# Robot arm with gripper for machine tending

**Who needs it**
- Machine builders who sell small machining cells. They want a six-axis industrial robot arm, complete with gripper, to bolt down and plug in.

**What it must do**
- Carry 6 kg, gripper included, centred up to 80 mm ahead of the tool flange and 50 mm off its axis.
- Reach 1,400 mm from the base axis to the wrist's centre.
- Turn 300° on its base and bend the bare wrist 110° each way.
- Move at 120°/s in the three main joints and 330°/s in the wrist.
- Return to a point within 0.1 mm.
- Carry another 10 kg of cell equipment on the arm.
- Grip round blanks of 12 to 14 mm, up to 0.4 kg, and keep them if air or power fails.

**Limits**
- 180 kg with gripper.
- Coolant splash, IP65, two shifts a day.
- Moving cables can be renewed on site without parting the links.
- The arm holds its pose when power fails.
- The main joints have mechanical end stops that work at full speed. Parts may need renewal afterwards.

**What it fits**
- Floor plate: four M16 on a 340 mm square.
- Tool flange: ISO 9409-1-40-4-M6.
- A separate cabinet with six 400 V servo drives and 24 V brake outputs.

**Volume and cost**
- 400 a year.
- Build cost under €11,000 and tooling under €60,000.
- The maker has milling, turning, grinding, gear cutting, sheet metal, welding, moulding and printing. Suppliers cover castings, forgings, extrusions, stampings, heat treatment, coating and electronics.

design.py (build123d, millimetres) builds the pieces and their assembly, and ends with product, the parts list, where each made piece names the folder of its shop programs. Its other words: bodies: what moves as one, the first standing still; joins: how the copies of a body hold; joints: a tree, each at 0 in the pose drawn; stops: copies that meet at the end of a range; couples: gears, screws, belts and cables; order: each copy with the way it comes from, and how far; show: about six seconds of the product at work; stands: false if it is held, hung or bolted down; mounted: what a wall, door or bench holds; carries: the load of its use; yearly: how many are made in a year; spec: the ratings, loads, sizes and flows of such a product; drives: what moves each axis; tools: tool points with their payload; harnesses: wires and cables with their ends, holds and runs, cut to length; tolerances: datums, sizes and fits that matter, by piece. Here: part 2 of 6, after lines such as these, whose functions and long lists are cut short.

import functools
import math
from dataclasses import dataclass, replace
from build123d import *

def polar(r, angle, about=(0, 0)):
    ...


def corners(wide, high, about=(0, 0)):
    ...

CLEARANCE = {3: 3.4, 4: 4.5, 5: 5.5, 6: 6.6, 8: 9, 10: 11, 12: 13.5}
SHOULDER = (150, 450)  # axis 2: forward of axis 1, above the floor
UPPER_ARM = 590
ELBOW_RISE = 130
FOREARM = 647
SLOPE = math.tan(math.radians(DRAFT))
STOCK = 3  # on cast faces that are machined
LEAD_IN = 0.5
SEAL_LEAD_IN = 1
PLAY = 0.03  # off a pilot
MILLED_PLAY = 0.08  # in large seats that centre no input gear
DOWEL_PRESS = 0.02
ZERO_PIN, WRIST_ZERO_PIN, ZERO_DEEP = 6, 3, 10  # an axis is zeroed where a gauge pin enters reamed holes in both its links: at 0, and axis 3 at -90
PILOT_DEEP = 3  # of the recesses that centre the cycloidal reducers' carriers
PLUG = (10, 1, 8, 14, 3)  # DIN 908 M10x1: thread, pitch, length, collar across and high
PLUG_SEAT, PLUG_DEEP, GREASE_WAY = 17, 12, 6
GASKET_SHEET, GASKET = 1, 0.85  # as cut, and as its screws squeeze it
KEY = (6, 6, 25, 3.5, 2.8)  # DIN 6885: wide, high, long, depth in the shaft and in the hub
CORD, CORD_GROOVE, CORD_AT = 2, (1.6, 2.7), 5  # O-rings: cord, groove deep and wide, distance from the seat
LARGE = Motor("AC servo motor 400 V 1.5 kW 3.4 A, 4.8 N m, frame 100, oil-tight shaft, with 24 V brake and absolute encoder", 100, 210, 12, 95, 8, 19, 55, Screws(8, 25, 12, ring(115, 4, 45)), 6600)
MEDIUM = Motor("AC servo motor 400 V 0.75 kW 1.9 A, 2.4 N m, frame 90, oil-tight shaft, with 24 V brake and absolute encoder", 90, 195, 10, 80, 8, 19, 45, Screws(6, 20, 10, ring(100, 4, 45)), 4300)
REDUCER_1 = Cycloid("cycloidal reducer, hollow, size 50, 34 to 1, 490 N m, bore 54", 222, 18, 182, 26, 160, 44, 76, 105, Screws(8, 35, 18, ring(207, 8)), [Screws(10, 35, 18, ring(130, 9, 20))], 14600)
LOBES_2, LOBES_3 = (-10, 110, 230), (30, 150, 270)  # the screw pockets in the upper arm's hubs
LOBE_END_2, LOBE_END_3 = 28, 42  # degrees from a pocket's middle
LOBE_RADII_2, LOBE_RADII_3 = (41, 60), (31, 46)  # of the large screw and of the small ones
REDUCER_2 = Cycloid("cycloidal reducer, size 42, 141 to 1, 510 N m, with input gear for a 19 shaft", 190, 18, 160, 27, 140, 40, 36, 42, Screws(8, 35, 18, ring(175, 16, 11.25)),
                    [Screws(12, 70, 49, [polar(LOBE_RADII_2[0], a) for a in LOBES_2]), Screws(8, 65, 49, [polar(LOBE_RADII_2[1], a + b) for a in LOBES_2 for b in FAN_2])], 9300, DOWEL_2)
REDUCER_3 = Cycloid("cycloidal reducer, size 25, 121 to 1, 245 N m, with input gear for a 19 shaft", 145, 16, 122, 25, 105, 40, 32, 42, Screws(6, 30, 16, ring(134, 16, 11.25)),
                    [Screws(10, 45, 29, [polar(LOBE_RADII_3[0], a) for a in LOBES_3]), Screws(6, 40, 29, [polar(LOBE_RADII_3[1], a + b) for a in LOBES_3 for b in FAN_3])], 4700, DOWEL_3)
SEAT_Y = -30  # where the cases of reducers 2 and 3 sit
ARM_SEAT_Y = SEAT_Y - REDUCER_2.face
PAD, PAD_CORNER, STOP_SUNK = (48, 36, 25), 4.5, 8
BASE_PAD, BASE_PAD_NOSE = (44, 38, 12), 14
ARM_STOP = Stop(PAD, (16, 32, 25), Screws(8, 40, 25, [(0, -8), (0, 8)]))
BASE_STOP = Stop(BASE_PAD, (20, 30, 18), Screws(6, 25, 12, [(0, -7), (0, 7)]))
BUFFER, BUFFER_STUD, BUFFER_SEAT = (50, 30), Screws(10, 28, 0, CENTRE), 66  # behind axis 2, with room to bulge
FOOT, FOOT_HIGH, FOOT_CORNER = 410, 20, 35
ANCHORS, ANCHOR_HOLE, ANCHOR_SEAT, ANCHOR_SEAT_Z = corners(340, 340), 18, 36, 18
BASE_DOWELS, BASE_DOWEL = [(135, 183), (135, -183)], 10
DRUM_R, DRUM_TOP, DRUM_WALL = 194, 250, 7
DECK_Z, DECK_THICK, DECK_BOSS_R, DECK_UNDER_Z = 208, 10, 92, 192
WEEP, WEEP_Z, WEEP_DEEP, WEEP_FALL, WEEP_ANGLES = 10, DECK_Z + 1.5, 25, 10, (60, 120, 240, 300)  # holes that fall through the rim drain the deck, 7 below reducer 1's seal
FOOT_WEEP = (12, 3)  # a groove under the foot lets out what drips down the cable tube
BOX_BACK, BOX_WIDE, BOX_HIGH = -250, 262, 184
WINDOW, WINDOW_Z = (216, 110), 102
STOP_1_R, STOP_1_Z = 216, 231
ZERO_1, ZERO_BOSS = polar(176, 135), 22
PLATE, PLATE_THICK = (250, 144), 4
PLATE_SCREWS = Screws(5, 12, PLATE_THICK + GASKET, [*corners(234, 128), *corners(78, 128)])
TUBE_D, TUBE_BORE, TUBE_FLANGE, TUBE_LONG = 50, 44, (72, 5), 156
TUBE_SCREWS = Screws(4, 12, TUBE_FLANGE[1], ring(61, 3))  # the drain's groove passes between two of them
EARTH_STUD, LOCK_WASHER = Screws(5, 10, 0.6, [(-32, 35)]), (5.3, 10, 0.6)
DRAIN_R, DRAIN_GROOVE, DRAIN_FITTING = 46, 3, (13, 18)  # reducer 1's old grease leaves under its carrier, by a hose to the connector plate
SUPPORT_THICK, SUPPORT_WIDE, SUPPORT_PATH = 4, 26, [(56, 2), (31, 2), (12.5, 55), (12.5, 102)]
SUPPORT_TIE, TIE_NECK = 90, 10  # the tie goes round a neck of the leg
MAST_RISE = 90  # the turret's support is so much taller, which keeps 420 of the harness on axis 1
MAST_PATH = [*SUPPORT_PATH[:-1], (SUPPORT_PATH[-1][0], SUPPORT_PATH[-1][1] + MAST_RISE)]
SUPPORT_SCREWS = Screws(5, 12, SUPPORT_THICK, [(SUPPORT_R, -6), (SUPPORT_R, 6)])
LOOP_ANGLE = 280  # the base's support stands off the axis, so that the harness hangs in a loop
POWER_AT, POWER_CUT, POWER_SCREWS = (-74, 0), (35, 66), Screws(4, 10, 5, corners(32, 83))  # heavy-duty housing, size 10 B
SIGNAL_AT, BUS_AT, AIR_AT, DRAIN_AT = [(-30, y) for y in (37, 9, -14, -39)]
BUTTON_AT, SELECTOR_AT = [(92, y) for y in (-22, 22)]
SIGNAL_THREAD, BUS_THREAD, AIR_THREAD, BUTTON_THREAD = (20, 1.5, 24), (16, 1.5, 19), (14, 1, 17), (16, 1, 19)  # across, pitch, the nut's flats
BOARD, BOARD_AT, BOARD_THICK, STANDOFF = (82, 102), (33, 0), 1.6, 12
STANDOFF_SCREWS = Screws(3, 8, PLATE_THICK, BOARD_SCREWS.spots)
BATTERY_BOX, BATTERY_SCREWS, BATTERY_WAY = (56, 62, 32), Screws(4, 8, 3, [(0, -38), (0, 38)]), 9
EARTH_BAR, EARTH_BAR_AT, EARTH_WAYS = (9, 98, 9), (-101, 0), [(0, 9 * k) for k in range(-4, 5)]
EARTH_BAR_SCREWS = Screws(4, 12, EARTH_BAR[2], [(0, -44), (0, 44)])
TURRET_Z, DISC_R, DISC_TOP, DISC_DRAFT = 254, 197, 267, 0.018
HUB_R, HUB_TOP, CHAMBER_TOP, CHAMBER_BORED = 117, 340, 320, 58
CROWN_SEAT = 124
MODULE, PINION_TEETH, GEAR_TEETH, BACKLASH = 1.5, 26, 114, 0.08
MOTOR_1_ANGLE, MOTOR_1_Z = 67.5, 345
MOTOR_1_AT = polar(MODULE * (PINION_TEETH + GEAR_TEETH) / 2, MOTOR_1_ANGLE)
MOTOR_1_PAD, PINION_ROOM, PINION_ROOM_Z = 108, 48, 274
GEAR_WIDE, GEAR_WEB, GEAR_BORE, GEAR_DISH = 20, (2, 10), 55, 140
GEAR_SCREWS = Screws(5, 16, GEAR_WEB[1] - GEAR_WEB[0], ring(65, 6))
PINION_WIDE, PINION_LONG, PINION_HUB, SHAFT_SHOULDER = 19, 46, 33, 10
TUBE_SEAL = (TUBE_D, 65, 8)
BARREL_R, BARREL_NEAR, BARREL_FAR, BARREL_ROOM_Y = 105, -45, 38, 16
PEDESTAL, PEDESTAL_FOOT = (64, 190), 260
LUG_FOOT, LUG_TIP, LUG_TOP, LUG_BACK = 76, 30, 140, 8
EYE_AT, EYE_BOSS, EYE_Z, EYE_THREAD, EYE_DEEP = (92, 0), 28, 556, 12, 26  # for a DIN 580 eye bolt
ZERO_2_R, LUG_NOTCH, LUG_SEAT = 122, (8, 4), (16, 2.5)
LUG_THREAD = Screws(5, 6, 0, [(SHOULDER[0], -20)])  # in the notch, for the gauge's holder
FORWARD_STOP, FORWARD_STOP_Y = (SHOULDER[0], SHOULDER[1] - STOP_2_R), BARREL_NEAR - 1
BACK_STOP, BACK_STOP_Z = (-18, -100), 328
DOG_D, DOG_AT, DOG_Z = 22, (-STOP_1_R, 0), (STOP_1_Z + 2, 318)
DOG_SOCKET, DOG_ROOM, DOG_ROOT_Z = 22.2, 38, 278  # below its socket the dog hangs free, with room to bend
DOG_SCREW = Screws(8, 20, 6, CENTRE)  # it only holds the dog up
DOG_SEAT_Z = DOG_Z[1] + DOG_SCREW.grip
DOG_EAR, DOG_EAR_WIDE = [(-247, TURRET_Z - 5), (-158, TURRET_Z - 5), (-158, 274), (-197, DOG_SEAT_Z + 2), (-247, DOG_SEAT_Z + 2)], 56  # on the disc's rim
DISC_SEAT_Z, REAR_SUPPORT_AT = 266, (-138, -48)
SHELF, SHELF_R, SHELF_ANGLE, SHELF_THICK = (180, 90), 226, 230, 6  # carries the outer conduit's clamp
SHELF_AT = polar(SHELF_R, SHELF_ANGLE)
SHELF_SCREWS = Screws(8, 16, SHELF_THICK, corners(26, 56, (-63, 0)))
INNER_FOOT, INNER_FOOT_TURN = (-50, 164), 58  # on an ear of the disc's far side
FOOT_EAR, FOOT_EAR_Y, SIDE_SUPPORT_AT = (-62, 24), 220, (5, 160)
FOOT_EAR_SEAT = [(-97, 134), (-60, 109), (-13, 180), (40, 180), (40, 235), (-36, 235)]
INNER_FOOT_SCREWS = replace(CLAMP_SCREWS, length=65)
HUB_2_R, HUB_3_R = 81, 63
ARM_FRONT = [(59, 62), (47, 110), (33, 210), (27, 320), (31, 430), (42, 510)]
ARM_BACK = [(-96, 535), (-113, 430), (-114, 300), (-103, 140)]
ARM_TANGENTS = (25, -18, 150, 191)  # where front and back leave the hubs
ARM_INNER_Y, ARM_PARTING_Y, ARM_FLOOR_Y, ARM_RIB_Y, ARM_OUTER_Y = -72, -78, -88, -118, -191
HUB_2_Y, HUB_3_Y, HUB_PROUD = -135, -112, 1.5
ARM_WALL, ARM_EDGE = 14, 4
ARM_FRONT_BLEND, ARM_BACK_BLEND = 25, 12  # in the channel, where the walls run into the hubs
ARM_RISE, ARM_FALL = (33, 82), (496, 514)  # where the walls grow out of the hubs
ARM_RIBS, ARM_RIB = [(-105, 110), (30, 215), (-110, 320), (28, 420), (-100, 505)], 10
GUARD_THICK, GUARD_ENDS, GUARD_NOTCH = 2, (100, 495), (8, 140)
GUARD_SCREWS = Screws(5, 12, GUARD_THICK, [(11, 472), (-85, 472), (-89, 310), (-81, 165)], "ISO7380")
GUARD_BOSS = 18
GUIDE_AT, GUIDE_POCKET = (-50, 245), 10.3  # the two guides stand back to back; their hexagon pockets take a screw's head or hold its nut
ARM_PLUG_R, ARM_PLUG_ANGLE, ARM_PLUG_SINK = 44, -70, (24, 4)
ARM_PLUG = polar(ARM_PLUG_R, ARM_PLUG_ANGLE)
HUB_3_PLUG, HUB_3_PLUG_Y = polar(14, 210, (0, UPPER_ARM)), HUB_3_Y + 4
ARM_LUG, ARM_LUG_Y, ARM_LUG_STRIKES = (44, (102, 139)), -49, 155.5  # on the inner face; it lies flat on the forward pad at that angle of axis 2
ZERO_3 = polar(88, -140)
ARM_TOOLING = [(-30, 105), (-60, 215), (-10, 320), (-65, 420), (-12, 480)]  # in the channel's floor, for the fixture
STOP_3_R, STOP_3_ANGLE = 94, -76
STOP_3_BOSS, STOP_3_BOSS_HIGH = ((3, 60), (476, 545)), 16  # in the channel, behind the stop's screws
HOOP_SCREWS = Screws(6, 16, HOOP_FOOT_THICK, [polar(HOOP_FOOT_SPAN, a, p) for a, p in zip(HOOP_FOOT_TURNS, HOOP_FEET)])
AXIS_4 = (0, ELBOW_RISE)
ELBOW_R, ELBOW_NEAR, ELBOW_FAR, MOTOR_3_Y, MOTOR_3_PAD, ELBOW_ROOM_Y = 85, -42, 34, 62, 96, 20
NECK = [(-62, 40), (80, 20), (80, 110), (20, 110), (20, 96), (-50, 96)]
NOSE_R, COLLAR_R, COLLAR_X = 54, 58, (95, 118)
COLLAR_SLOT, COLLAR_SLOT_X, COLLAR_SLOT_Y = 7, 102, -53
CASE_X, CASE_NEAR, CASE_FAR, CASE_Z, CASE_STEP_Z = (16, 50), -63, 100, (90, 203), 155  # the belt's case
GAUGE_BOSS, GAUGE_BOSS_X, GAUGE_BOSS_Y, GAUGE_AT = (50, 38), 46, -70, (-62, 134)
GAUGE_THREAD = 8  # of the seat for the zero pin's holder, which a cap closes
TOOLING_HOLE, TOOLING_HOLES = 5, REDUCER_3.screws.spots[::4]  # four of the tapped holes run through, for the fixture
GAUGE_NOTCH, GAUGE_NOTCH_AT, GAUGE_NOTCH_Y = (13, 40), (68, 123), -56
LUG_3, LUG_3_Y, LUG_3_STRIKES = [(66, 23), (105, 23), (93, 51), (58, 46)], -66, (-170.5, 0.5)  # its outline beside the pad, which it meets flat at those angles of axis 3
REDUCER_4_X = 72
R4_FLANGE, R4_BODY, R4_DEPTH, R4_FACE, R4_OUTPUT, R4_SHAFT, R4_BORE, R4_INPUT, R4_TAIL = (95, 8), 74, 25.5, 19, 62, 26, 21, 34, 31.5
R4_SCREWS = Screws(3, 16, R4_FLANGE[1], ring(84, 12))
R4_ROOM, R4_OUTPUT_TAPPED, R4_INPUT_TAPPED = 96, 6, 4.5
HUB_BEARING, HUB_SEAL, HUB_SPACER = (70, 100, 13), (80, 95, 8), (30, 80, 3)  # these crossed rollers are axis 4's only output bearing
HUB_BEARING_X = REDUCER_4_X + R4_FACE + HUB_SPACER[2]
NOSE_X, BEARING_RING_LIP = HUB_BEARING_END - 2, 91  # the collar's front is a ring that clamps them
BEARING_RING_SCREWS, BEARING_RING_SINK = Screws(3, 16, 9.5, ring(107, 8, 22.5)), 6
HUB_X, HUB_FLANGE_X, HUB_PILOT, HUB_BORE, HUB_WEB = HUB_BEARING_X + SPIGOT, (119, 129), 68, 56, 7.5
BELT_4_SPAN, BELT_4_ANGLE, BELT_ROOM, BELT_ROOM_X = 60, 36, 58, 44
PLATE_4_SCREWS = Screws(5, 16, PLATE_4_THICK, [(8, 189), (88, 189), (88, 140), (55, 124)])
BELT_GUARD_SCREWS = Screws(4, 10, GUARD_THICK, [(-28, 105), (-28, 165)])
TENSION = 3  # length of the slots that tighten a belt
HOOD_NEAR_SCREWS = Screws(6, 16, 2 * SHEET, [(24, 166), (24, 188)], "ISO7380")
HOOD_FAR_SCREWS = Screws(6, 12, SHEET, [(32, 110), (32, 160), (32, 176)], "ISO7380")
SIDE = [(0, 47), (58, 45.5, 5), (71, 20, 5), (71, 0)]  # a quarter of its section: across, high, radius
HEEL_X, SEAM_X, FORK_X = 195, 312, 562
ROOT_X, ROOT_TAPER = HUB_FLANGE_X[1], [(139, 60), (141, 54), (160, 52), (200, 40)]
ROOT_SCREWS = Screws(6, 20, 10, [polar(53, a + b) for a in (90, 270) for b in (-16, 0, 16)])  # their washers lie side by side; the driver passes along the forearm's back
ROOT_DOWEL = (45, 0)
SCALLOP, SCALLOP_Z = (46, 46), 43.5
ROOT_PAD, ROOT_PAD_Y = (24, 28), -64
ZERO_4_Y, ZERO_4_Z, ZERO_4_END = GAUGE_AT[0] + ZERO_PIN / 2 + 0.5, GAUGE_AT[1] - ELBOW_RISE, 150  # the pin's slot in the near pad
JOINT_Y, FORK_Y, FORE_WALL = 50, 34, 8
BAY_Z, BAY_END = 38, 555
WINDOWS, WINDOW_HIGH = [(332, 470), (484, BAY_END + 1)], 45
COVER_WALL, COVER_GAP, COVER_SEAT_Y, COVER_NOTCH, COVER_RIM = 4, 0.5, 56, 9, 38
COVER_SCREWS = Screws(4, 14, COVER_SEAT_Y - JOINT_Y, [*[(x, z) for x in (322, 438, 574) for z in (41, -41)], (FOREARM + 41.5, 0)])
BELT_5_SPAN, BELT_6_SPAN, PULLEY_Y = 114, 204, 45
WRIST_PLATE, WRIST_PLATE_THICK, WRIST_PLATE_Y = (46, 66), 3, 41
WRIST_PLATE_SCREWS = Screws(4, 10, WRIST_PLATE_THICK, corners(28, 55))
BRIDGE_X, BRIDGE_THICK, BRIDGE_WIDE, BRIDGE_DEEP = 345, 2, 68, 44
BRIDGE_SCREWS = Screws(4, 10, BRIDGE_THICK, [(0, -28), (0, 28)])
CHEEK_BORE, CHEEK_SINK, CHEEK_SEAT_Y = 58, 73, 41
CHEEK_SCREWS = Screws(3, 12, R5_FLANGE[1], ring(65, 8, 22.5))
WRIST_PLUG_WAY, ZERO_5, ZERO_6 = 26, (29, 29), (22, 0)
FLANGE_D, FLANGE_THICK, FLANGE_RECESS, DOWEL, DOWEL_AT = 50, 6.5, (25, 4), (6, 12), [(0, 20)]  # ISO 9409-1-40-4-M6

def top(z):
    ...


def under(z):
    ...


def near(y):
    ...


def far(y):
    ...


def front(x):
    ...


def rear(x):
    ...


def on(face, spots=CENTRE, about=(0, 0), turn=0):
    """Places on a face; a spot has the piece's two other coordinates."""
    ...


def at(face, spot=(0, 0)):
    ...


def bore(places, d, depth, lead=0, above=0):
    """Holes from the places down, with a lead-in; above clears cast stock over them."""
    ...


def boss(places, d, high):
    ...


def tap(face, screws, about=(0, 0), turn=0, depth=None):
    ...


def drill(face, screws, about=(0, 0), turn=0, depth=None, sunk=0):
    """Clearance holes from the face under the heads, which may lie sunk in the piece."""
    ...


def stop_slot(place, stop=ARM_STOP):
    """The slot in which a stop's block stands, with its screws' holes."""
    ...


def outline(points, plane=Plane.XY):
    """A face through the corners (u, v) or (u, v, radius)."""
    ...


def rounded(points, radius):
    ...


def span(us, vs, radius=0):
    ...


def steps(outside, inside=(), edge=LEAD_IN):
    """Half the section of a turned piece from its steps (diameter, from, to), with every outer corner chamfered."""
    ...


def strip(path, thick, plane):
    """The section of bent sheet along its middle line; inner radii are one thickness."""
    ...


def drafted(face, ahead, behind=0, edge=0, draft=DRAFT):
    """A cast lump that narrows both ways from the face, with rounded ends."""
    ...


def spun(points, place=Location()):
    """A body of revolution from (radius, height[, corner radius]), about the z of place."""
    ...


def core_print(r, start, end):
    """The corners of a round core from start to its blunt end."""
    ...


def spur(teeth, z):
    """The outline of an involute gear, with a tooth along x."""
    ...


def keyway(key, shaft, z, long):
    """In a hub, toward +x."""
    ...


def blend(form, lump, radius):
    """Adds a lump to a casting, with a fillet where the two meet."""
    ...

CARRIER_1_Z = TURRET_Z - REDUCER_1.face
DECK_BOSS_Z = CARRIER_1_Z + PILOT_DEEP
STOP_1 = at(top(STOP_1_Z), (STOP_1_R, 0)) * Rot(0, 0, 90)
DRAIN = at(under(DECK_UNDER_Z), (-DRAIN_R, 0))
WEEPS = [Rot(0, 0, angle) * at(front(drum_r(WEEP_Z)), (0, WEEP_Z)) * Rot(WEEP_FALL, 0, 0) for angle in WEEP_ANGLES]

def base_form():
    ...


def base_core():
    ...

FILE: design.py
def make_base():
    with BuildPart() as base:
        add(base_form())
        add(base_core(), mode=Mode.SUBTRACT)
        split(bisect_by=Plane.XY)
        split(bisect_by=front(BOX_BACK))
        bore(on(top(ANCHOR_SEAT_Z), ANCHORS), ANCHOR_SEAT, 0, above=STOCK)
        bore(on(top(ANCHOR_SEAT_Z), ANCHORS), ANCHOR_HOLE, ANCHOR_SEAT_Z)
        bore(on(under(0), BASE_DOWELS), BASE_DOWEL, FOOT_HIGH, LEAD_IN)
        bore(at(top(DECK_BOSS_Z)), REDUCER_1.carrier + MILLED_PLAY, PILOT_DEEP, LEAD_IN)
        bore(at(under(DECK_UNDER_Z)), REDUCER_1.carrier, 0, above=2 * STOCK)
        bore(at(under(DECK_UNDER_Z)), TUBE_FLANGE[0], TUBE_FLANGE[1], LEAD_IN)
        bore(at(under(DECK_UNDER_Z)), TUBE_D + 1, CARRIER_1_Z - DECK_UNDER_Z)
        bore(at(under(DECK_UNDER_Z + TUBE_FLANGE[1])), TUBE_D + 2 * CORD_GROOVE[0], CORD_GROOVE[1], LEAD_IN)
        drill(under(DECK_UNDER_Z), REDUCER_1.output[0])
        tap(under(DECK_UNDER_Z + TUBE_FLANGE[1]), TUBE_SCREWS)
        tap(under(DECK_UNDER_Z), SUPPORT_SCREWS, turn=LOOP_ANGLE)
        tap(under(DECK_UNDER_Z), EARTH_STUD)
        plug_hole(DRAIN, CARRIER_1_Z - DECK_UNDER_Z)
        extrude(outline(span((-DRAIN_R - 5.5, 0), (-5.5, 5.5), 5.5), top(CARRIER_1_Z)), amount=-DRAIN_GROOVE, mode=Mode.SUBTRACT)
        bore(WEEPS, WEEP, WEEP_DEEP, above=STOCK)
        extrude(outline(corners(FOOT_WEEP[0], 60, (0, FOOT / 2))), amount=FOOT_WEEP[1], mode=Mode.SUBTRACT)
        bore(at(top(DRUM_TOP), ZERO_1), ZERO_PIN, 2 * ZERO_DEEP)
        stop_slot(STOP_1, BASE_STOP)
        extrude(outline(span((STOP_1_R - BASE_PAD[1] / 2 - 1.5, FOOT), (-FOOT / 4, FOOT / 4)), top(STOP_1_Z)), amount=2 * STOCK, mode=Mode.SUBTRACT)
        tap(rear(BOX_BACK), PLATE_SCREWS, (0, WINDOW_Z))
    return base.part


def turret_form():
    x, z = SHOULDER
    with BuildPart() as shoulder:
        add(spun([(0, -BARREL_FAR - 2), (BARREL_R - 1, -BARREL_FAR - 2, 8), (BARREL_R, 0), (BARREL_R - 1.2, -BARREL_NEAR, 3), (0, -BARREL_NEAR)], at(near(0), SHOULDER)))
        pedestal = [(PEDESTAL[0], PEDESTAL_FOOT, 8), (PEDESTAL[1], PEDESTAL_FOOT, 8), (PEDESTAL[1], 320, 60), (x + 82, z - 56, 8), (PEDESTAL[0], z - 50, 8)]
        blend(shoulder, drafted(outline(pedestal, near(0)), -BARREL_NEAR - 6, BARREL_FAR - 6, edge=6), 3)
        lug = [(x - LUG_FOOT / 2 - 6, z + 84, 5), (x + LUG_FOOT / 2 + 6, z + 84, 5), (x + LUG_TIP / 2, z + LUG_TOP, 7), (x - LUG_TIP / 2, z + LUG_TOP, 7)]
        blend(shoulder, drafted(outline(lug, near(0)), -BARREL_NEAR - 1, LUG_BACK, edge=3), 5)
        add(spun([(0, -40), (EYE_BOSS / 2, -40), (EYE_BOSS / 2, STOCK - 1), (0, STOCK)], at(top(EYE_Z), EYE_AT)))
    with BuildPart() as form:
        boss(at(top(TURRET_Z - 2 * STOCK)), 2 * DISC_R, 30)
        for way in (1, -1):  # the disc's flat top drafts both ways from the parting
            split(bisect_by=Plane((0, 0, TURRET_Z - 5.5), z_dir=(0, -way * DISC_DRAFT, 1)))
            split(bisect_by=Plane((0, 0, DISC_TOP + DISC_R * DISC_DRAFT), z_dir=(0, -way * DISC_DRAFT, -1)))
        fillet([edge for edge in form.edges().filter_by(GeomType.ELLIPSE) if edge.center().Z > TURRET_Z], 4)
        add(spun([(0, PEDESTAL_FOOT), (HUB_R + 18, PEDESTAL_FOOT), (HUB_R + 3, DISC_TOP + 7, 12), (HUB_R, HUB_TOP - 2, 12), (0, HUB_TOP + 6)]))
        add(shoulder.part)
        pad = span((MOTOR_1_AT[0] - MOTOR_1_PAD / 2 - 2, MOTOR_1_AT[0] + MOTOR_1_PAD / 2 + 2), (MOTOR_1_Z - 24, MOTOR_1_Z + 5), 7)
        add(drafted(outline(pad, near(0)), 0, MOTOR_1_AT[1] + MOTOR_1_PAD / 2, edge=3, draft=1))
        stem = span((MOTOR_1_AT[0] - PINION_ROOM / 2 - 11, MOTOR_1_AT[0] + PINION_ROOM / 2 + 11), (PEDESTAL_FOOT - 4, MOTOR_1_Z - 8), 10)
        add(drafted(outline(stem, near(0)), 0, MOTOR_1_AT[1] + PINION_ROOM / 2 + 9, edge=6, draft=1))
        add(drafted(pad_seat(near(0), FORWARD_STOP, 0, 3), STOCK - FORWARD_STOP_Y))
        add(drafted(outline(span((BACK_STOP[0] - BUFFER[0] / 2 - 5, BACK_STOP[0] + BUFFER[0] / 2 + 5), (PEDESTAL_FOOT - 4, BACK_STOP_Z + 5), 6), near(0)), BUFFER[0] / 2 + 2 - BACK_STOP[1], edge=2, draft=1))
        add(drafted(outline(span(FOOT_EAR, (TURRET_Z - 7, DISC_SEAT_Z + 7), 6), near(0)), 0, FOOT_EAR_Y, draft=1))
        add(drafted(outline(rounded(DOG_EAR, 4.5), near(0)), DOG_EAR_WIDE / 2, DOG_EAR_WIDE / 2, edge=3))
    return form.part


def pad_seat(face, spot, turn, margin):
    """The outline of a stop pad with a margin, on a top or near face."""
    return at(face, spot) * Rot(0, 0, turn) * outline(rounded(corners(PAD[0] + 2 * margin, PAD[1] + 2 * margin), PAD_CORNER + margin))


def turret_cores():
    r, way = REDUCER_1.pilot / 2 - STOCK, TUBE_D / 2 + 3
    chamber = spun([*core_print(r, CHAMBER_TOP - 14, TURRET_Z - 45)[::-1], (r, CHAMBER_TOP - 2, 6), *core_print(way, CHAMBER_TOP + 1, HUB_TOP + 35)])
    r, way = REDUCER_2.pilot / 2 - STOCK, LARGE.pilot / 2 - STOCK
    barrel = spun([(0, -BARREL_FAR - 30), (way - 1, -BARREL_FAR - 30), (way + 0.5, -BARREL_ROOM_Y, 4), (r - 0.5, -BARREL_ROOM_Y, 6), (r, 0), (r - 2, 30 - BARREL_NEAR), (0, 30 - BARREL_NEAR)], at(near(0), SHOULDER))
    return [chamber, barrel]


# Each cycloidal reducer is filled on its motor's side, and lets the old grease out on its carrier's side
TURRET_PLUG, BARREL_PLUGS = polar(51, 180), [polar(64, a, SHOULDER) for a in (0, 90)]
TURRET_PLUG_WAY, BARREL_PLUG_WAY, BARREL_SEAT = 26, 26, 160
SHELF_PLACE = at(top(DISC_SEAT_Z), SHELF_AT) * Rot(0, 0, SHELF_ANGLE)
DISC_TAPS = {"shelf": (SHELF_SCREWS, SHELF_AT, SHELF_ANGLE), "inner clamp": (INNER_FOOT_SCREWS, INNER_FOOT, INNER_FOOT_TURN),
             "rear support": (SUPPORT_SCREWS, REAR_SUPPORT_AT, 90), "side support": (SUPPORT_SCREWS, SIDE_SUPPORT_AT, 90)}
STOP_2 = at(near(FORWARD_STOP_Y), FORWARD_STOP)
ZERO_2 = at(near(BARREL_NEAR), (SHOULDER[0], SHOULDER[1] + ZERO_2_R))
LUG_NOTCH_Z = SHOULDER[1] + LUG_TOP - LUG_NOTCH[1]


def plug_hole(places, way):
    bore(places, PLUG[0], PLUG_DEEP)
    bore(places, GREASE_WAY, way)


def make_turret():
    with BuildPart() as turret:
        add(turret_form())
        add(turret_cores(), mode=Mode.SUBTRACT)
        split(bisect_by=top(TURRET_Z))
        bore(at(under(TURRET_Z)), REDUCER_1.pilot + MILLED_PLAY, CHAMBER_BORED, SEAL_LEAD_IN)
        tap(under(TURRET_Z), REDUCER_1.screws)
        # from above: the crown with the tube's seal, motor 1, the stops and the shelf
        bore(at(top(HUB_TOP)), TUBE_SEAL[1] + 5, 0, above=12)
        extrude(outline([(-CROWN_SEAT / 2, 14, 9), (-CROWN_SEAT / 2, -14, 9), (-26, -CROWN_SEAT / 2, 9), (26, -CROWN_SEAT / 2, 9), (26, 14)], top(HUB_TOP)), amount=12, mode=Mode.SUBTRACT)
        bore(at(top(HUB_TOP)), TUBE_SEAL[1], TUBE_SEAL[2], SEAL_LEAD_IN)
        tap(top(HUB_TOP), SUPPORT_SCREWS, turn=-90)
        plug_hole(at(top(HUB_TOP), TURRET_PLUG), TURRET_PLUG_WAY)
        extrude(outline(span((MOTOR_1_AT[0] - MOTOR_1_PAD, MOTOR_1_AT[0] + MOTOR_1_PAD), (MOTOR_1_AT[1] - LARGE.frame / 2 - 1, DISC_R)), top(MOTOR_1_Z)), amount=8, mode=Mode.SUBTRACT)
        bore(at(top(MOTOR_1_Z), MOTOR_1_AT), LARGE.pilot, LARGE.pilot_high + 1, SEAL_LEAD_IN)
        bore(at(top(MOTOR_1_Z), MOTOR_1_AT), PINION_ROOM, MOTOR_1_Z - PINION_ROOM_Z)
        tap(top(MOTOR_1_Z), LARGE.screws, MOTOR_1_AT)
        bore(at(top(EYE_Z), EYE_AT), EYE_BOSS + 4, 0, above=2 * STOCK)
        bore(at(top(EYE_Z), EYE_AT), EYE_THREAD, EYE_DEEP)
        bore(at(top(BACK_STOP_Z), BACK_STOP), BUFFER_SEAT, 0, above=BUFFER[1])
        tap(top(BACK_STOP_Z), BUFFER_STUD, BACK_STOP)
        extrude(outline(corners(LUG_NOTCH[0], 120, (SHOULDER[0], 0)), top(LUG_NOTCH_Z)), amount=2 * LUG_NOTCH[1], mode=Mode.SUBTRACT)
        tap(top(LUG_NOTCH_Z), LUG_THREAD)
        extrude(SHELF_PLACE * outline(rounded(corners(SHELF[0] + 4, SHELF[1] + 4), 11)), amount=12, mode=Mode.SUBTRACT)
        extrude(outline(rounded(FOOT_EAR_SEAT, 11), top(DISC_SEAT_Z)), amount=12, mode=Mode.SUBTRACT)
        for pattern in DISC_TAPS.values():
            tap(top(DISC_SEAT_Z), *pattern, DISC_SEAT_Z - TURRET_Z)
        extrude(outline(rounded(corners(SUPPORT_WIDE + 2, 56, (REAR_SUPPORT_AT[0], -4)), 11), top(DISC_SEAT_Z)), amount=12, mode=Mode.SUBTRACT)
        bore(at(under(TURRET_Z), DOG_AT), DOG_ROOM, DOG_ROOT_Z - TURRET_Z)
        bore(at(under(DOG_ROOT_Z), DOG_AT), DOG_SOCKET, DOG_Z[1] - DOG_ROOT_Z)
        drill(top(DOG_SEAT_Z), DOG_SCREW, DOG_AT, sunk=STOCK)
        bore(at(under(TURRET_Z), ZERO_1), ZERO_PIN, 2 * ZERO_DEEP)
        # the shoulder
        bore(at(near(SEAT_Y), SHOULDER), REDUCER_2.flange + 2, 0, above=20)
        bore(at(near(SEAT_Y), SHOULDER), REDUCER_2.pilot, REDUCER_2.pilot_deep + 2, SEAL_LEAD_IN)
        tap(near(SEAT_Y), REDUCER_2.screws, SHOULDER)
        bore(ZERO_2, *LUG_SEAT)
        bore(ZERO_2, ZERO_PIN, LUG_BACK - BARREL_NEAR)
        extrude(pad_seat(near(FORWARD_STOP_Y), FORWARD_STOP, 0, 4), amount=2 * STOCK, mode=Mode.SUBTRACT)
        stop_slot(STOP_2)
        bore(at(far(BARREL_FAR), SHOULDER), BARREL_SEAT, 0, above=STOCK + 1)
        bore(at(far(BARREL_FAR), SHOULDER), LARGE.pilot, BARREL_FAR - BARREL_ROOM_Y, SEAL_LEAD_IN)  # right through, in line with the reducer's seat
        tap(far(BARREL_FAR), LARGE.screws, SHOULDER)
        plug_hole(on(far(BARREL_FAR), BARREL_PLUGS), BARREL_PLUG_WAY)
    return turret.part


ELBOW_AT = (0, UPPER_ARM)
STOP_3_AT = polar(STOP_3_R, STOP_3_ANGLE, ELBOW_AT)
STOP_3 = at(far(ARM_SEAT_Y), STOP_3_AT) * Rot(0, 0, -STOP_3_ANGLE - 90)
ARM_PLUGS = [at(near(HUB_2_Y + ARM_PLUG_SINK[1]), ARM_PLUG), at(near(HUB_3_PLUG_Y), HUB_3_PLUG)]
ARM_ZEROS = [at(far(ARM_LUG_Y), (0, ZERO_2_R)), *on(far(ARM_INNER_Y), [ZERO_3], ELBOW_AT)]
ARM_PLUG_SEATS, ARM_PLUG_WAYS = (ARM_PLUG_SINK[0], PLUG_SEAT), (36, ARM_SEAT_Y + 1 - HUB_3_PLUG_Y)
SLANT_D, SLANT_RUN = 5, 34  # a hole at 45 degrees joins the plug's way to the middle of reducer 2
SLANT_WAY = at(far(ARM_SEAT_Y + PILOT_DEEP), polar(ARM_PLUG_R - SLANT_RUN, ARM_PLUG_ANGLE)) * Rot(0, 0, -ARM_PLUG_ANGLE) * Rot(0, -45, 0)


def arm_outline(y, inset=0):
    """The upper arm from the side: two hubs, a hollow front and a bowed back."""
    a, b, c, d = ARM_TANGENTS
    edges = []
    for start, through, end, turns in ((polar(HUB_2_R, a), ARM_FRONT, polar(HUB_3_R, b, ELBOW_AT), (a, b)), (polar(HUB_3_R, c, ELBOW_AT), ARM_BACK, polar(HUB_2_R, d), (c, d))):
        ways = [Vector(polar(1, turn + 90)) for turn in turns]
        line = Edge.make_spline([Vector(p) for p in (start, *through, end)], ways)
        edges.append(Edge.make_spline([line @ (k / 14) + (line % (k / 14)).rotate(Axis.Z, 90) * inset for k in range(15)], ways))
    edges.append(Edge.make_three_point_arc(*[polar(HUB_3_R - inset, turn, ELBOW_AT) for turn in (b, 90, c)]))
    edges.append(Edge.make_three_point_arc(*[polar(HUB_2_R - inset, turn) for turn in (d, 270, a)]))
    return near(y) * Face(Wire([edges[k] for k in (0, 2, 1, 3)]))


def arm_crest():
    """All that lies outside the walls' crest, seen from the front."""
    low, high = HUB_2_Y + HUB_PROUD, HUB_3_Y + HUB_PROUD
    return outline([(low, -100), (low, ARM_RISE[0], 30), (ARM_OUTER_Y, ARM_RISE[1], 36), (ARM_OUTER_Y, ARM_FALL[0], 8), (high, ARM_FALL[1], 45), (high, 700), (-250, 700), (-250, -100)], front(0))


def lobe(radii, reach, screws, face, centre, turn):
    """The pocket round one large screw and its fan of small ones."""
    large, small = screws[0].sink / 2 + 3, screws[1].sink / 2 + 2
    outer, inner = (polar(small, reach + 90, polar(radii[1] + way * small, reach)) for way in (1, -1))
    waist = math.sqrt((radii[1] - small) ** 2 - large ** 2)
    half = [(*outer, small), (*inner, small), (waist, large, 3), (radii[0] - large, large, large)]
    crown = ((radii[1] + small) / math.cos(math.radians(reach)), 0, radii[1] + small)
    return at(face, centre) * Rot(0, 0, turn) * outline([crown, *half, *[(u, -v, r) for u, v, r in half[::-1]]])


def upper_arm_form():
    lean = (ARM_PARTING_Y - ARM_OUTER_Y + 5) * math.tan(math.radians(1))
    hubs = [spun([(0, -2), (r - 3, -2), (r - 6, ARM_FLOOR_Y - y), (0, ARM_FLOOR_Y - y)], at(near(ARM_FLOOR_Y), centre))
            for centre, r, y in (((0, 0), HUB_2_R, HUB_2_Y), (ELBOW_AT, HUB_3_R, HUB_3_Y))]
    with BuildPart() as channel:
        loft([arm_outline(ARM_FLOOR_Y, ARM_WALL), arm_outline(ARM_OUTER_Y - 8, ARM_WALL - 1.5 * lean)], ruled=True)
        for hub in hubs:
            add(hub, mode=Mode.SUBTRACT)
            for wall, radius in ((0, ARM_BACK_BLEND), (-1, ARM_FRONT_BLEND)):
                fillet(channel.edges().filter_by(lambda e: e.bounding_box().size.Y > 1 and hub.shell().distance_to(e @ 0.5) < 0.01).sort_by(Axis.X)[wall], radius)
        loft([arm_outline(ARM_FLOOR_Y, ARM_WALL + 5), arm_outline(ARM_FLOOR_Y - 1.5, ARM_WALL + 1.5), arm_outline(ARM_FLOOR_Y - 8.5, ARM_WALL - 1.5), arm_outline(ARM_OUTER_Y - 8)],
             ruled=True, mode=Mode.INTERSECT)  # fills the corners between floor and walls
        for a, b in zip(ARM_RIBS, ARM_RIBS[1:]):
            rib = at(near(ARM_FLOOR_Y + 2), a) * Rot(0, 0, math.degrees(math.atan2(b[1] - a[1], b[0] - a[0])))
            high = ARM_FLOOR_Y + 2 - ARM_RIB_Y
            section = [(ARM_RIB / 2 + 6, 0), (ARM_RIB / 2 + 1, 4, 5), (ARM_RIB / 2, high, 4)]
            extrude(rib * outline(section + [(-u, *v) for u, *v in section[::-1]], front(0)), amount=math.dist(a, b), mode=Mode.SUBTRACT)
        for x, z in GUARD_SCREWS.spots:
            reach = (x - GUARD_BOSS / 2 - 1, x + 40) if x > GUIDE_AT[0] else (x - 40, x + GUARD_BOSS / 2 + 1)
            add(drafted(outline(span(reach, (z - GUARD_BOSS / 2 - 2, z + GUARD_BOSS / 2 + 2), GUARD_BOSS / 2), near(ARM_FLOOR_Y + 2)), ARM_FLOOR_Y + 2 - ARM_OUTER_Y + 10), mode=Mode.SUBTRACT)
        add(drafted(outline(span(*STOP_3_BOSS, 8), near(ARM_FLOOR_Y + 2)), STOP_3_BOSS_HIGH + 2, edge=2), mode=Mode.SUBTRACT)
    with BuildPart() as form:
        loft([arm_outline(ARM_INNER_Y, 5), arm_outline(ARM_INNER_Y - 1.6, 1.5), arm_outline(ARM_PARTING_Y), arm_outline(ARM_OUTER_Y - 5, lean)], ruled=True)
        extrude(arm_crest(), amount=200, both=True, mode=Mode.SUBTRACT)
        fillet([e for e in form.edges() if e.bounding_box().max.Y < HUB_3_Y + 1 and e.bounding_box().size.Z > 0.5], ARM_EDGE)
        add(channel.part, mode=Mode.SUBTRACT)
        add(hubs)
        for centre, reducer in (((0, 0), REDUCER_2), (ELBOW_AT, REDUCER_3)):
            r = reducer.carrier / 2 + 4
            add(spun([(0, 0), (r, 0), (r + 1, 8), (0, 8)], at(near(ARM_SEAT_Y + PILOT_DEEP), centre)))
        add(drafted(pad_seat(near(ARM_PARTING_Y), STOP_3_AT, STOP_3_ANGLE + 90, -1), 0, ARM_SEAT_Y + 2 - ARM_PARTING_Y, draft=3))
        lug = span(ARM_LUG[1], (PAD[0] / 2 - 0.5, PAD[0] / 2 + ARM_LUG[0]), 4)
        add(drafted(at(near(ARM_PARTING_Y)) * Rot(0, 0, ARM_LUG_STRIKES - 90) * outline(lug), 0, ARM_LUG_Y - ARM_PARTING_Y, edge=2))
    return form.part


def make_upper_arm():
    with BuildPart() as arm:
        add(upper_arm_form())
        for centre, reducer, radii, reach, turns in (((0, 0), REDUCER_2, LOBE_RADII_2, LOBE_END_2, LOBES_2), (ELBOW_AT, REDUCER_3, LOBE_RADII_3, LOBE_END_3, LOBES_3)):
            floor = near(ARM_SEAT_Y - reducer.output[0].grip)
            bore(at(far(ARM_SEAT_Y + PILOT_DEEP), centre), reducer.carrier + MILLED_PLAY, PILOT_DEEP, LEAD_IN)
            for turn in turns:
                extrude(lobe(radii, reach, reducer.output, floor, centre, turn), amount=60, dir=(0, -1, 0), mode=Mode.SUBTRACT)
            for screws in reducer.output:
                drill(floor, screws, centre)
            bore(on(far(ARM_SEAT_Y), [reducer.dowel], centre), DOWEL[0] - DOWEL_PRESS, DOWEL[1] / 2 + 1)
        extrude(pad_seat(near(ARM_SEAT_Y), STOP_3_AT, STOP_3_ANGLE + 90, 1), amount=-STOCK, mode=Mode.SUBTRACT)
        stop_slot(STOP_3)
        bore(ARM_ZEROS, ZERO_PIN, 2 * ZERO_DEEP)
        bore(on(far(ARM_INNER_Y), ARM_TOOLING), CLEARANCE[6], ARM_INNER_Y - ARM_FLOOR_Y)
        extrude(arm_outline(ARM_OUTER_Y + GUARD_THICK, ARM_WALL - 6), amount=STOCK, dir=(0, -1, 0), mode=Mode.SUBTRACT)  # the guard's rebate
        tap(near(ARM_OUTER_Y + GUARD_THICK), GUARD_SCREWS)
        for seat, across, through in zip(ARM_PLUGS, ARM_PLUG_SEATS, ARM_PLUG_WAYS):
            bore(seat, across, 0, above=2 * STOCK)
            plug_hole(seat, through)
        bore(SLANT_WAY, SLANT_D, SLANT_RUN * math.sqrt(2))
        tap(near(HUB_2_Y), HOOP_SCREWS)
    return arm.part

def elbow_form():
    with BuildPart() as form:
        add(spun([(0, -ELBOW_FAR), (ELBOW_R - 1, -ELBOW_FAR, 8), (ELBOW_R, 0), (ELBOW_R - 1.1, -ELBOW_NEAR, 3), (0, -ELBOW_NEAR)], at(near(0))))
        blend(form, drafted(outline(rounded(NECK, 6), near(0)), -ELBOW_NEAR - 1, ELBOW_FAR - 4, edge=3), 5)
        blend(form, drafted(outline(rounded(corners(MOTOR_3_PAD + 3, MOTOR_3_PAD + 3), 14), near(0)), 0, MOTOR_3_Y + STOCK), 6)
        add(spun([(0, CASE_X[1] - 10), (NOSE_R - 12, CASE_X[1] - 10), (NOSE_R, CASE_X[1] + 2, 10), (NOSE_R, COLLAR_X[0] - 4, 3), (COLLAR_R, COLLAR_X[0] - 1, 3), (COLLAR_R, NOSE_X + 2), (0, NOSE_X + 5)], at(front(0), AXIS_4)))
        case_x = (CASE_X[0] - STOCK - 1, CASE_X[1] + 1)
        add(drafted(outline(span(case_x, CASE_Z, 5), near(0)), -ELBOW_NEAR - 5, CASE_FAR + STOCK, draft=1))
        add(drafted(outline(span(case_x, (CASE_STEP_Z, CASE_Z[1]), 5), near(0)), STOCK - CASE_NEAR, draft=1))
        blend(form, drafted(outline(span((GAUGE_BOSS_X - STOCK, GAUGE_BOSS_X + GAUGE_BOSS[0]), (ELBOW_RISE - GAUGE_BOSS[1] / 2 - 1, ELBOW_RISE + GAUGE_BOSS[1] / 2 + 1), 6), near(0)), -GAUGE_BOSS_Y, edge=3), 3)
        add(spun([(0, -8), (ZERO_BOSS / 2 - 0.5, -8, 2), (ZERO_BOSS / 2, 0), (ZERO_BOSS / 2 - 1.2, -ELBOW_NEAR - 1, 2), (0, -ELBOW_NEAR - 1)], at(near(0), ZERO_3)))
        for strikes, side in zip(LUG_3_STRIKES, (1, -1)):
            add(drafted(at(near(0)) * Rot(0, 0, STOP_3_ANGLE - strikes - 90) * outline([(u, side * v, 5) for u, v in LUG_3]), -LUG_3_Y, 12, edge=2))
    return form.part


def elbow_cores():
    r, way = REDUCER_3.pilot / 2 - STOCK, MEDIUM.pilot / 2 - STOCK
    barrel = spun([(0, -MOTOR_3_Y - 30), (way - 1.5, -MOTOR_3_Y - 30), (way + 0.5, -ELBOW_ROOM_Y, 4), (r - 0.5, -ELBOW_ROOM_Y, 6), (r, 0), (r - 2, 30 - ELBOW_NEAR), (0, 30 - ELBOW_NEAR)], at(near(0)))
    r, way = R4_BODY / 2 - STOCK, BELT_ROOM / 2 - 2 * STOCK
    nose = spun([*core_print(way, BELT_ROOM_X + 3, CASE_X[0] - 30)[::-1], *core_print(r, BELT_ROOM_X + 6, NOSE_X + 35)], at(front(0), AXIS_4))
    return [barrel, nose]


ELBOW_PLUG_R, ELBOW_PLUG_Y, ELBOW_PLUG_WAY = ELBOW_R - 3, 9, 28
ELBOW_PLUG = at(under(-ELBOW_PLUG_R), (0, ELBOW_PLUG_Y))


def make_elbow_housing():
    with BuildPart() as elbow:
        add(elbow_form())
        add(elbow_cores(), mode=Mode.SUBTRACT)
        # axis 3
        bore(at(near(SEAT_Y)), REDUCER_3.flange + 3, 0, above=40)
        bore(at(near(SEAT_Y)), REDUCER_3.pilot, REDUCER_3.pilot_deep + 2, SEAL_LEAD_IN)
        tap(near(SEAT_Y), REDUCER_3.screws)
        bore(on(far(ELBOW_FAR), TOOLING_HOLES), TOOLING_HOLE, ELBOW_FAR - SEAT_Y)
        bore(at(near(ELBOW_NEAR), ZERO_3), ZERO_PIN, ZERO_DEEP)
        bore(at(far(MOTOR_3_Y)), 1.5 * MOTOR_3_PAD, 0, above=2 * STOCK)
        bore(at(far(MOTOR_3_Y)), MEDIUM.pilot, MOTOR_3_Y - ELBOW_ROOM_Y, SEAL_LEAD_IN)  # right through, in line with the reducer's seat
        tap(far(MOTOR_3_Y), MEDIUM.screws)
        bore(ELBOW_PLUG, PLUG_SEAT, 0, above=2 * STOCK)
        plug_hole(ELBOW_PLUG, ELBOW_PLUG_WAY)
        # axis 4, from the front
        split(bisect_by=rear(NOSE_X))
        bore(at(front(NOSE_X), AXIS_4), HUB_BEARING[1], NOSE_X - HUB_BEARING_X, LEAD_IN)
        tap(front(NOSE_X), BEARING_RING_SCREWS, AXIS_4)
        bore(at(front(NOSE_X), AXIS_4), R4_ROOM, NOSE_X - REDUCER_4_X)
        bore(at(front(REDUCER_4_X), AXIS_4), R4_BODY, R4_DEPTH + 1, LEAD_IN)
        tap(front(REDUCER_4_X), R4_SCREWS, AXIS_4)
        # the belt's case, from behind, and the hood's seats
        extrude(outline(span((-100, 150), (NECK[-1][1] + 2, 250)), front(CASE_X[0])), amount=-2 * STOCK, mode=Mode.SUBTRACT)
        with BuildSketch(front(CASE_X[0])):
            with Locations(polar(BELT_4_SPAN / 2, BELT_4_ANGLE, AXIS_4)):
                SlotCenterToCenter(BELT_4_SPAN, BELT_ROOM, rotation=BELT_4_ANGLE)
        extrude(amount=BELT_ROOM_X - CASE_X[0], mode=Mode.SUBTRACT)
        bore(at(rear(BELT_ROOM_X), AXIS_4), BELT_ROOM - 4, 2 * STOCK)
        tap(rear(CASE_X[0]), PLATE_4_SCREWS)
        tap(rear(CASE_X[0]), BELT_GUARD_SCREWS)
        split(bisect_by=near(CASE_FAR))
        extrude(outline(span((0, CASE_X[1] + 5), (CASE_STEP_Z - 2, 250)), near(CASE_NEAR)), amount=2 * STOCK, mode=Mode.SUBTRACT)
        tap(near(CASE_NEAR), HOOD_NEAR_SCREWS)
        tap(far(CASE_FAR), HOOD_FAR_SCREWS)
        # axis 4's zero pin runs through the boss and past the collar, into the forearm's pad
        extrude(outline(corners(COLLAR_SLOT, 2 * COLLAR_R - 30, (COLLAR_SLOT_X, ELBOW_RISE)), near(COLLAR_SLOT_Y)), amount=10, mode=Mode.SUBTRACT)
        extrude(outline(rounded(corners(*GAUGE_NOTCH, GAUGE_NOTCH_AT), 3.5), near(GAUGE_NOTCH_Y)), amount=20, mode=Mode.SUBTRACT)
        bore(at(rear(GAUGE_BOSS_X), GAUGE_AT), PLUG_SEAT, 0, above=STOCK)
        bore(at(rear(GAUGE_BOSS_X), GAUGE_AT), GAUGE_THREAD, GAUGE_NOTCH_AT[0] - GAUGE_BOSS_X)
        bore(at(rear(GAUGE_BOSS_X), GAUGE_AT), ZERO_PIN, GAUGE_BOSS[0])
    return elbow.part


def side_body(quarter, start, heel=False, both=True):
    """The forearm's section from start to the wrist's centre, swept round the nose and, if it has one, the heel."""
    half = [(z, y, *r) for y, z, *r in quarter]
    half = half + ([(r, -y, *rest) for r, y, *rest in half[:0:-1]] if both else [(0, half[0][1])])
    with BuildPart(mode=Mode.PRIVATE) as body:
        for way in (1, -1):
            extrude(outline(half, Plane((start, 0, 0), (0, 0, way), (-way, 0, 0))), amount=FOREARM - start, dir=(1, 0, 0))
        revolve(outline(half, Plane((FOREARM, 0, 0), (0, 0, 1), (-1, 0, 0))), Axis((FOREARM, 0, 0), (0, 1, 0)), 180)
        if heel:
            revolve(outline(half, Plane((start, 0, 0), (0, 0, 1), (-1, 0, 0))), Axis((start, 0, 0), (0, -1, 0)), 180)
    return body.part


def forearm_form():
    with BuildPart() as form:
        add(side_body(SIDE, HEEL_X, heel=True))
        for way in (1, -1):  # the covers' steps, and the root's pads
            extrude(outline([(SEAM_X + STOCK, way * (JOINT_Y + STOCK), 3), (800, way * (JOINT_Y + STOCK)), (800, way * 90), (SEAM_X + STOCK - 1, way * 90)]), amount=60, both=True, mode=Mode.SUBTRACT)
        add(spun([(0, ROOT_X - 5), (ROOT_TAPER[0][1], ROOT_X - 2), *[(r, x) for x, r in ROOT_TAPER], (0, ROOT_TAPER[-1][0])], at(front(0))))
        add(drafted(outline(span((ROOT_X + 3, ROOT_X + 3 + ROOT_PAD[0]), (-ROOT_PAD[1] / 2 - 1, ROOT_PAD[1] / 2 + 1), 5), near(0)), -ROOT_PAD_Y, -ROOT_PAD_Y, edge=2))
    return form.part


def forearm_cores():
    with BuildPart() as room:
        add(spun([*core_print(HUB_BORE / 2, HEEL_X, ROOT_X - 45)[::-1], (0, HEEL_X)], at(front(0))))
        add(drafted(outline(span((HEEL_X - BAY_Z, BAY_END), (-BAY_Z, BAY_Z), 8)[1:3] + span((HEEL_X - BAY_Z, BAY_END), (-BAY_Z, BAY_Z), BAY_Z - 1)[::-3], near(0)), FORK_Y, FORK_Y, edge=5))
        with BuildSketch(front(HEEL_X)):
            quarter = [(BAY_Z - 8, BAY_Z - 4, 0), (SIDE[1][0] - 4, BAY_Z - 5, 5), (SIDE[2][0] - FORE_WALL, SIDE[2][1] - 3, 5)]
            add(outline([(a * y, b * z, r) for a, b, way in ((1, 1, 1), (1, -1, -1), (-1, -1, 1), (-1, 1, -1)) for y, z, r in quarter[::way]]))
        extrude(amount=SEAM_X - FORE_WALL - HEEL_X)
        for ends in WINDOWS:
            add(drafted(outline(span(ends, (-WINDOW_HIGH / 2 - 1, WINDOW_HIGH / 2 + 1), 6), near(0)), JOINT_Y + 30, JOINT_Y + 30))
    fork = drafted(outline(span((FORK_X, FOREARM + 75), (-75, 75), 8), near(0)), FORK_Y, FORK_Y, edge=4)
    return [room.part, fork]


MOTOR_5_X, MOTOR_6_X = FOREARM - BELT_5_SPAN, FOREARM - BELT_6_SPAN


def make_forearm():
    with BuildPart() as forearm:
        add(forearm_form())
        add(forearm_cores(), mode=Mode.SUBTRACT)
        split(bisect_by=front(ROOT_X))
        bore(at(rear(ROOT_X)), HUB_PILOT, PILOT_DEEP + 1, LEAD_IN)
        drill(front(ROOT_X + ROOT_SCREWS.grip), ROOT_SCREWS)
        bore(at(rear(ROOT_X), ROOT_DOWEL), DOWEL[0], DOWEL[1] / 2 + 1)
        extrude(outline(span((ROOT_X - ZERO_PIN, ZERO_4_END), (ZERO_4_Z - ZERO_PIN / 2, ZERO_4_Z + ZERO_PIN / 2), ZERO_PIN / 2), near(ZERO_4_Y)), amount=10, mode=Mode.SUBTRACT)
        bore(on(far(JOINT_Y), [ZERO_5], (FOREARM, 0)), WRIST_ZERO_PIN, JOINT_Y)  # the cover's gasket closes it
        for face in (top(SCALLOP_Z), under(-SCALLOP_Z)):
            extrude(outline(span((ROOT_X + ROOT_SCREWS.grip, ROOT_X + ROOT_SCREWS.grip + SCALLOP[0]), (-SCALLOP[1] / 2 - 2, SCALLOP[1] / 2 + 2), 3.5), face), amount=20, mode=Mode.SUBTRACT)
        for side, way, motor_x in ((near, -1, MOTOR_5_X), (far, 1, MOTOR_6_X)):
            extrude(outline(span((SEAM_X, 800), (-60, 60)), side(way * JOINT_Y)), amount=30, mode=Mode.SUBTRACT)
            tap(side(way * JOINT_Y), COVER_SCREWS)
            extrude(outline(rounded(corners(WRIST_PLATE[0] + 2 * TENSION, WRIST_PLATE[1] + 1, (motor_x, 0)), 4.5), side(way * WRIST_PLATE_Y)), amount=20, mode=Mode.SUBTRACT)
            tap(side(way * WRIST_PLATE_Y), WRIST_PLATE_SCREWS, (motor_x, 0), depth=WRIST_PLATE_Y - FORK_Y + 1)
            seat = side(way * CHEEK_SEAT_Y)
            bore(at(seat, (FOREARM, 0)), CHEEK_SINK, 0, above=20)
            bore(at(seat, (FOREARM, 0)), CHEEK_BORE, CHEEK_SEAT_Y, LEAD_IN)
            tap(seat, CHEEK_SCREWS, (FOREARM, 0), depth=CHEEK_SEAT_Y - FORK_Y)
        tap(near(-JOINT_Y), BRIDGE_SCREWS, (BRIDGE_X, 0))
    return forearm.part


COVER_CAST_Y = JOINT_Y + GASKET - 2


def cover_form():
    """In the forearm's coordinates, as the far cover; its rim has stock."""
    with BuildPart() as form:
        add(side_body([(COVER_CAST_Y, SIDE[1][1] + 0.25), *SIDE[1:]], SEAM_X - 2, both=False))
        split(bisect_by=Plane((SEAM_X + COVER_GAP, JOINT_Y, 0), z_dir=(1, -SLOPE, 0)))
    return form.part


def cover_core():
    roof, r, start = SIDE[-1][0] - COVER_WALL, COVER_RIM - 3, SEAM_X + COVER_GAP + COVER_WALL + 1
    with BuildPart() as core:
        add(side_body([(COVER_CAST_Y, r), (COVER_SEAT_Y + 3, r - 0.5, 3), (roof, SIDE[2][1] - 1, 3), (roof, 0)], SEAM_X, both=False))
        split(bisect_by=Plane((start, COVER_CAST_Y, 0), z_dir=(1, -2 * SLOPE, 0)))
        add(drafted(core.faces().sort_by(Axis.Y)[0], 15, draft=3))
    return core.part


def make_forearm_cover():
    with BuildPart() as cover:
        add(cover_form())
        add(cover_core(), mode=Mode.SUBTRACT)
        split(bisect_by=far(JOINT_Y + GASKET))
        drill(far(COVER_SEAT_Y), COVER_SCREWS)
        with BuildSketch(far(COVER_SEAT_Y)):
            for x, z in COVER_SCREWS.spots:
                with Locations(Location((x, z), math.copysign(90, z) if z else 0)):
                    SlotCenterPoint((COVER_NOTCH, 0), (0, 0), COVER_NOTCH)
        extrude(amount=20, mode=Mode.SUBTRACT)
    return cover.part


# Axis 1
def make_cable_tube():
    with BuildPart() as tube:
        revolve(steps([(TUBE_FLANGE[0] - PLAY, 0, TUBE_FLANGE[1]), (TUBE_D, TUBE_FLANGE[1], TUBE_LONG)], [(TUBE_BORE, 0, TUBE_LONG)], SEAL_LEAD_IN))
        drill(under(0), TUBE_SCREWS)
    return tube.part


def make_centre_gear():
    with BuildPart() as gear:
        extrude(spur(GEAR_TEETH, 0), amount=GEAR_WIDE, dir=(0, 0, 1))
        bore(at(under(0)), REDUCER_1.sleeve, GEAR_WEB[0], LEAD_IN)
        bore(at(top(GEAR_WIDE)), GEAR_DISH, GEAR_WIDE - GEAR_WEB[1], LEAD_IN)
        bore(at(top(GEAR_WIDE)), GEAR_BORE, GEAR_WIDE)
        drill(top(GEAR_WEB[1]), GEAR_SCREWS)
    return gear.part


def make_pinion():
    with BuildPart() as pinion:
        boss(at(top(0)), PINION_HUB, PINION_LONG - PINION_WIDE)
        extrude(spur(PINION_TEETH, PINION_LONG - PINION_WIDE), amount=PINION_WIDE, dir=(0, 0, 1))
        bore(at(under(0)), LARGE.shaft, PINION_LONG, LEAD_IN)
        keyway(KEY, LARGE.shaft, 0, PINION_LONG)
    return pinion.part


def stop_block_outline(stop):
    return outline(corners(*stop.block[:2]), top(-STOP_SUNK))


def stop_block(stop):
    with BuildPart() as block:
        extrude(stop_block_outline(stop), amount=stop.block[2])
        drill(stop.heads, stop.screws, sunk=stop.block[2] - stop.screws.grip)
    return block.part


def stop_pad(stop, nose=PAD_CORNER):
    plan = [(x, y, nose if y < 0 else PAD_CORNER) for x, y in corners(*stop.pad[:2])]
    with BuildPart() as pad:
        add(drafted(outline(plan), stop.pad[2], edge=2, draft=1))
        extrude(stop_block_outline(stop), amount=stop.block[2], mode=Mode.SUBTRACT)
        bore(on(stop.heads, stop.screws.spots), stop.screws.sink, 0, above=stop.pad[2])
    return pad.part


def make_stop_block():
    return stop_block(ARM_STOP)


def make_stop_pad():
    return stop_pad(ARM_STOP)


def make_base_block():
    return stop_block(BASE_STOP)


def make_base_pad():
    return stop_pad(BASE_STOP, BASE_PAD_NOSE)


def make_stop_dog():
    """z = 0 is its upper end, which lies on the socket's floor."""
    with BuildPart() as dog:
        revolve(steps([(DOG_D, 0, DOG_Z[1] - DOG_Z[0])], edge=SEAL_LEAD_IN))
        tap(under(0), DOG_SCREW)
    return dog.part


def tie_support(path, tie):
    with BuildPart() as support:
        extrude(strip(path, SUPPORT_THICK, near(0)), amount=SUPPORT_WIDE / 2, both=True)
        drill(top(SUPPORT_THICK), SUPPORT_SCREWS)
        for way in (1, -1):
            extrude(outline(span((way * TIE_NECK / 2, way * SUPPORT_WIDE), (tie - 7, tie + 7), 3), front(0)), amount=30, mode=Mode.SUBTRACT)
    return support.part


def make_cable_support():
    return tie_support(SUPPORT_PATH, SUPPORT_TIE)


def make_cable_mast():
    return tie_support(MAST_PATH, SUPPORT_TIE + MAST_RISE)


def make_connector_plate():
    with BuildPart() as plate:
        extrude(outline(rounded(corners(*PLATE), 6)), amount=PLATE_THICK)
        face = top(PLATE_THICK)
        extrude(outline(rounded(corners(*POWER_CUT, POWER_AT), 3)), amount=PLATE_THICK, mode=Mode.SUBTRACT)
        for spot, thread in ((SIGNAL_AT, SIGNAL_THREAD), (BUS_AT, BUS_THREAD), (AIR_AT, AIR_THREAD), (DRAIN_AT, BUS_THREAD), (BUTTON_AT, BUTTON_THREAD), (SELECTOR_AT, BUTTON_THREAD)):
            bore(at(face, spot), thread[0] + 0.3, PLATE_THICK)
        bore(at(face, BOARD_AT), BATTERY_WAY, PLATE_THICK)
        drill(face, PLATE_SCREWS)
        drill(face, STANDOFF_SCREWS, BOARD_AT)
        tap(face, POWER_SCREWS, POWER_AT)
        tap(face, BATTERY_SCREWS, BOARD_AT)
        tap(face, EARTH_BAR_SCREWS, EARTH_BAR_AT)
    return plate.part
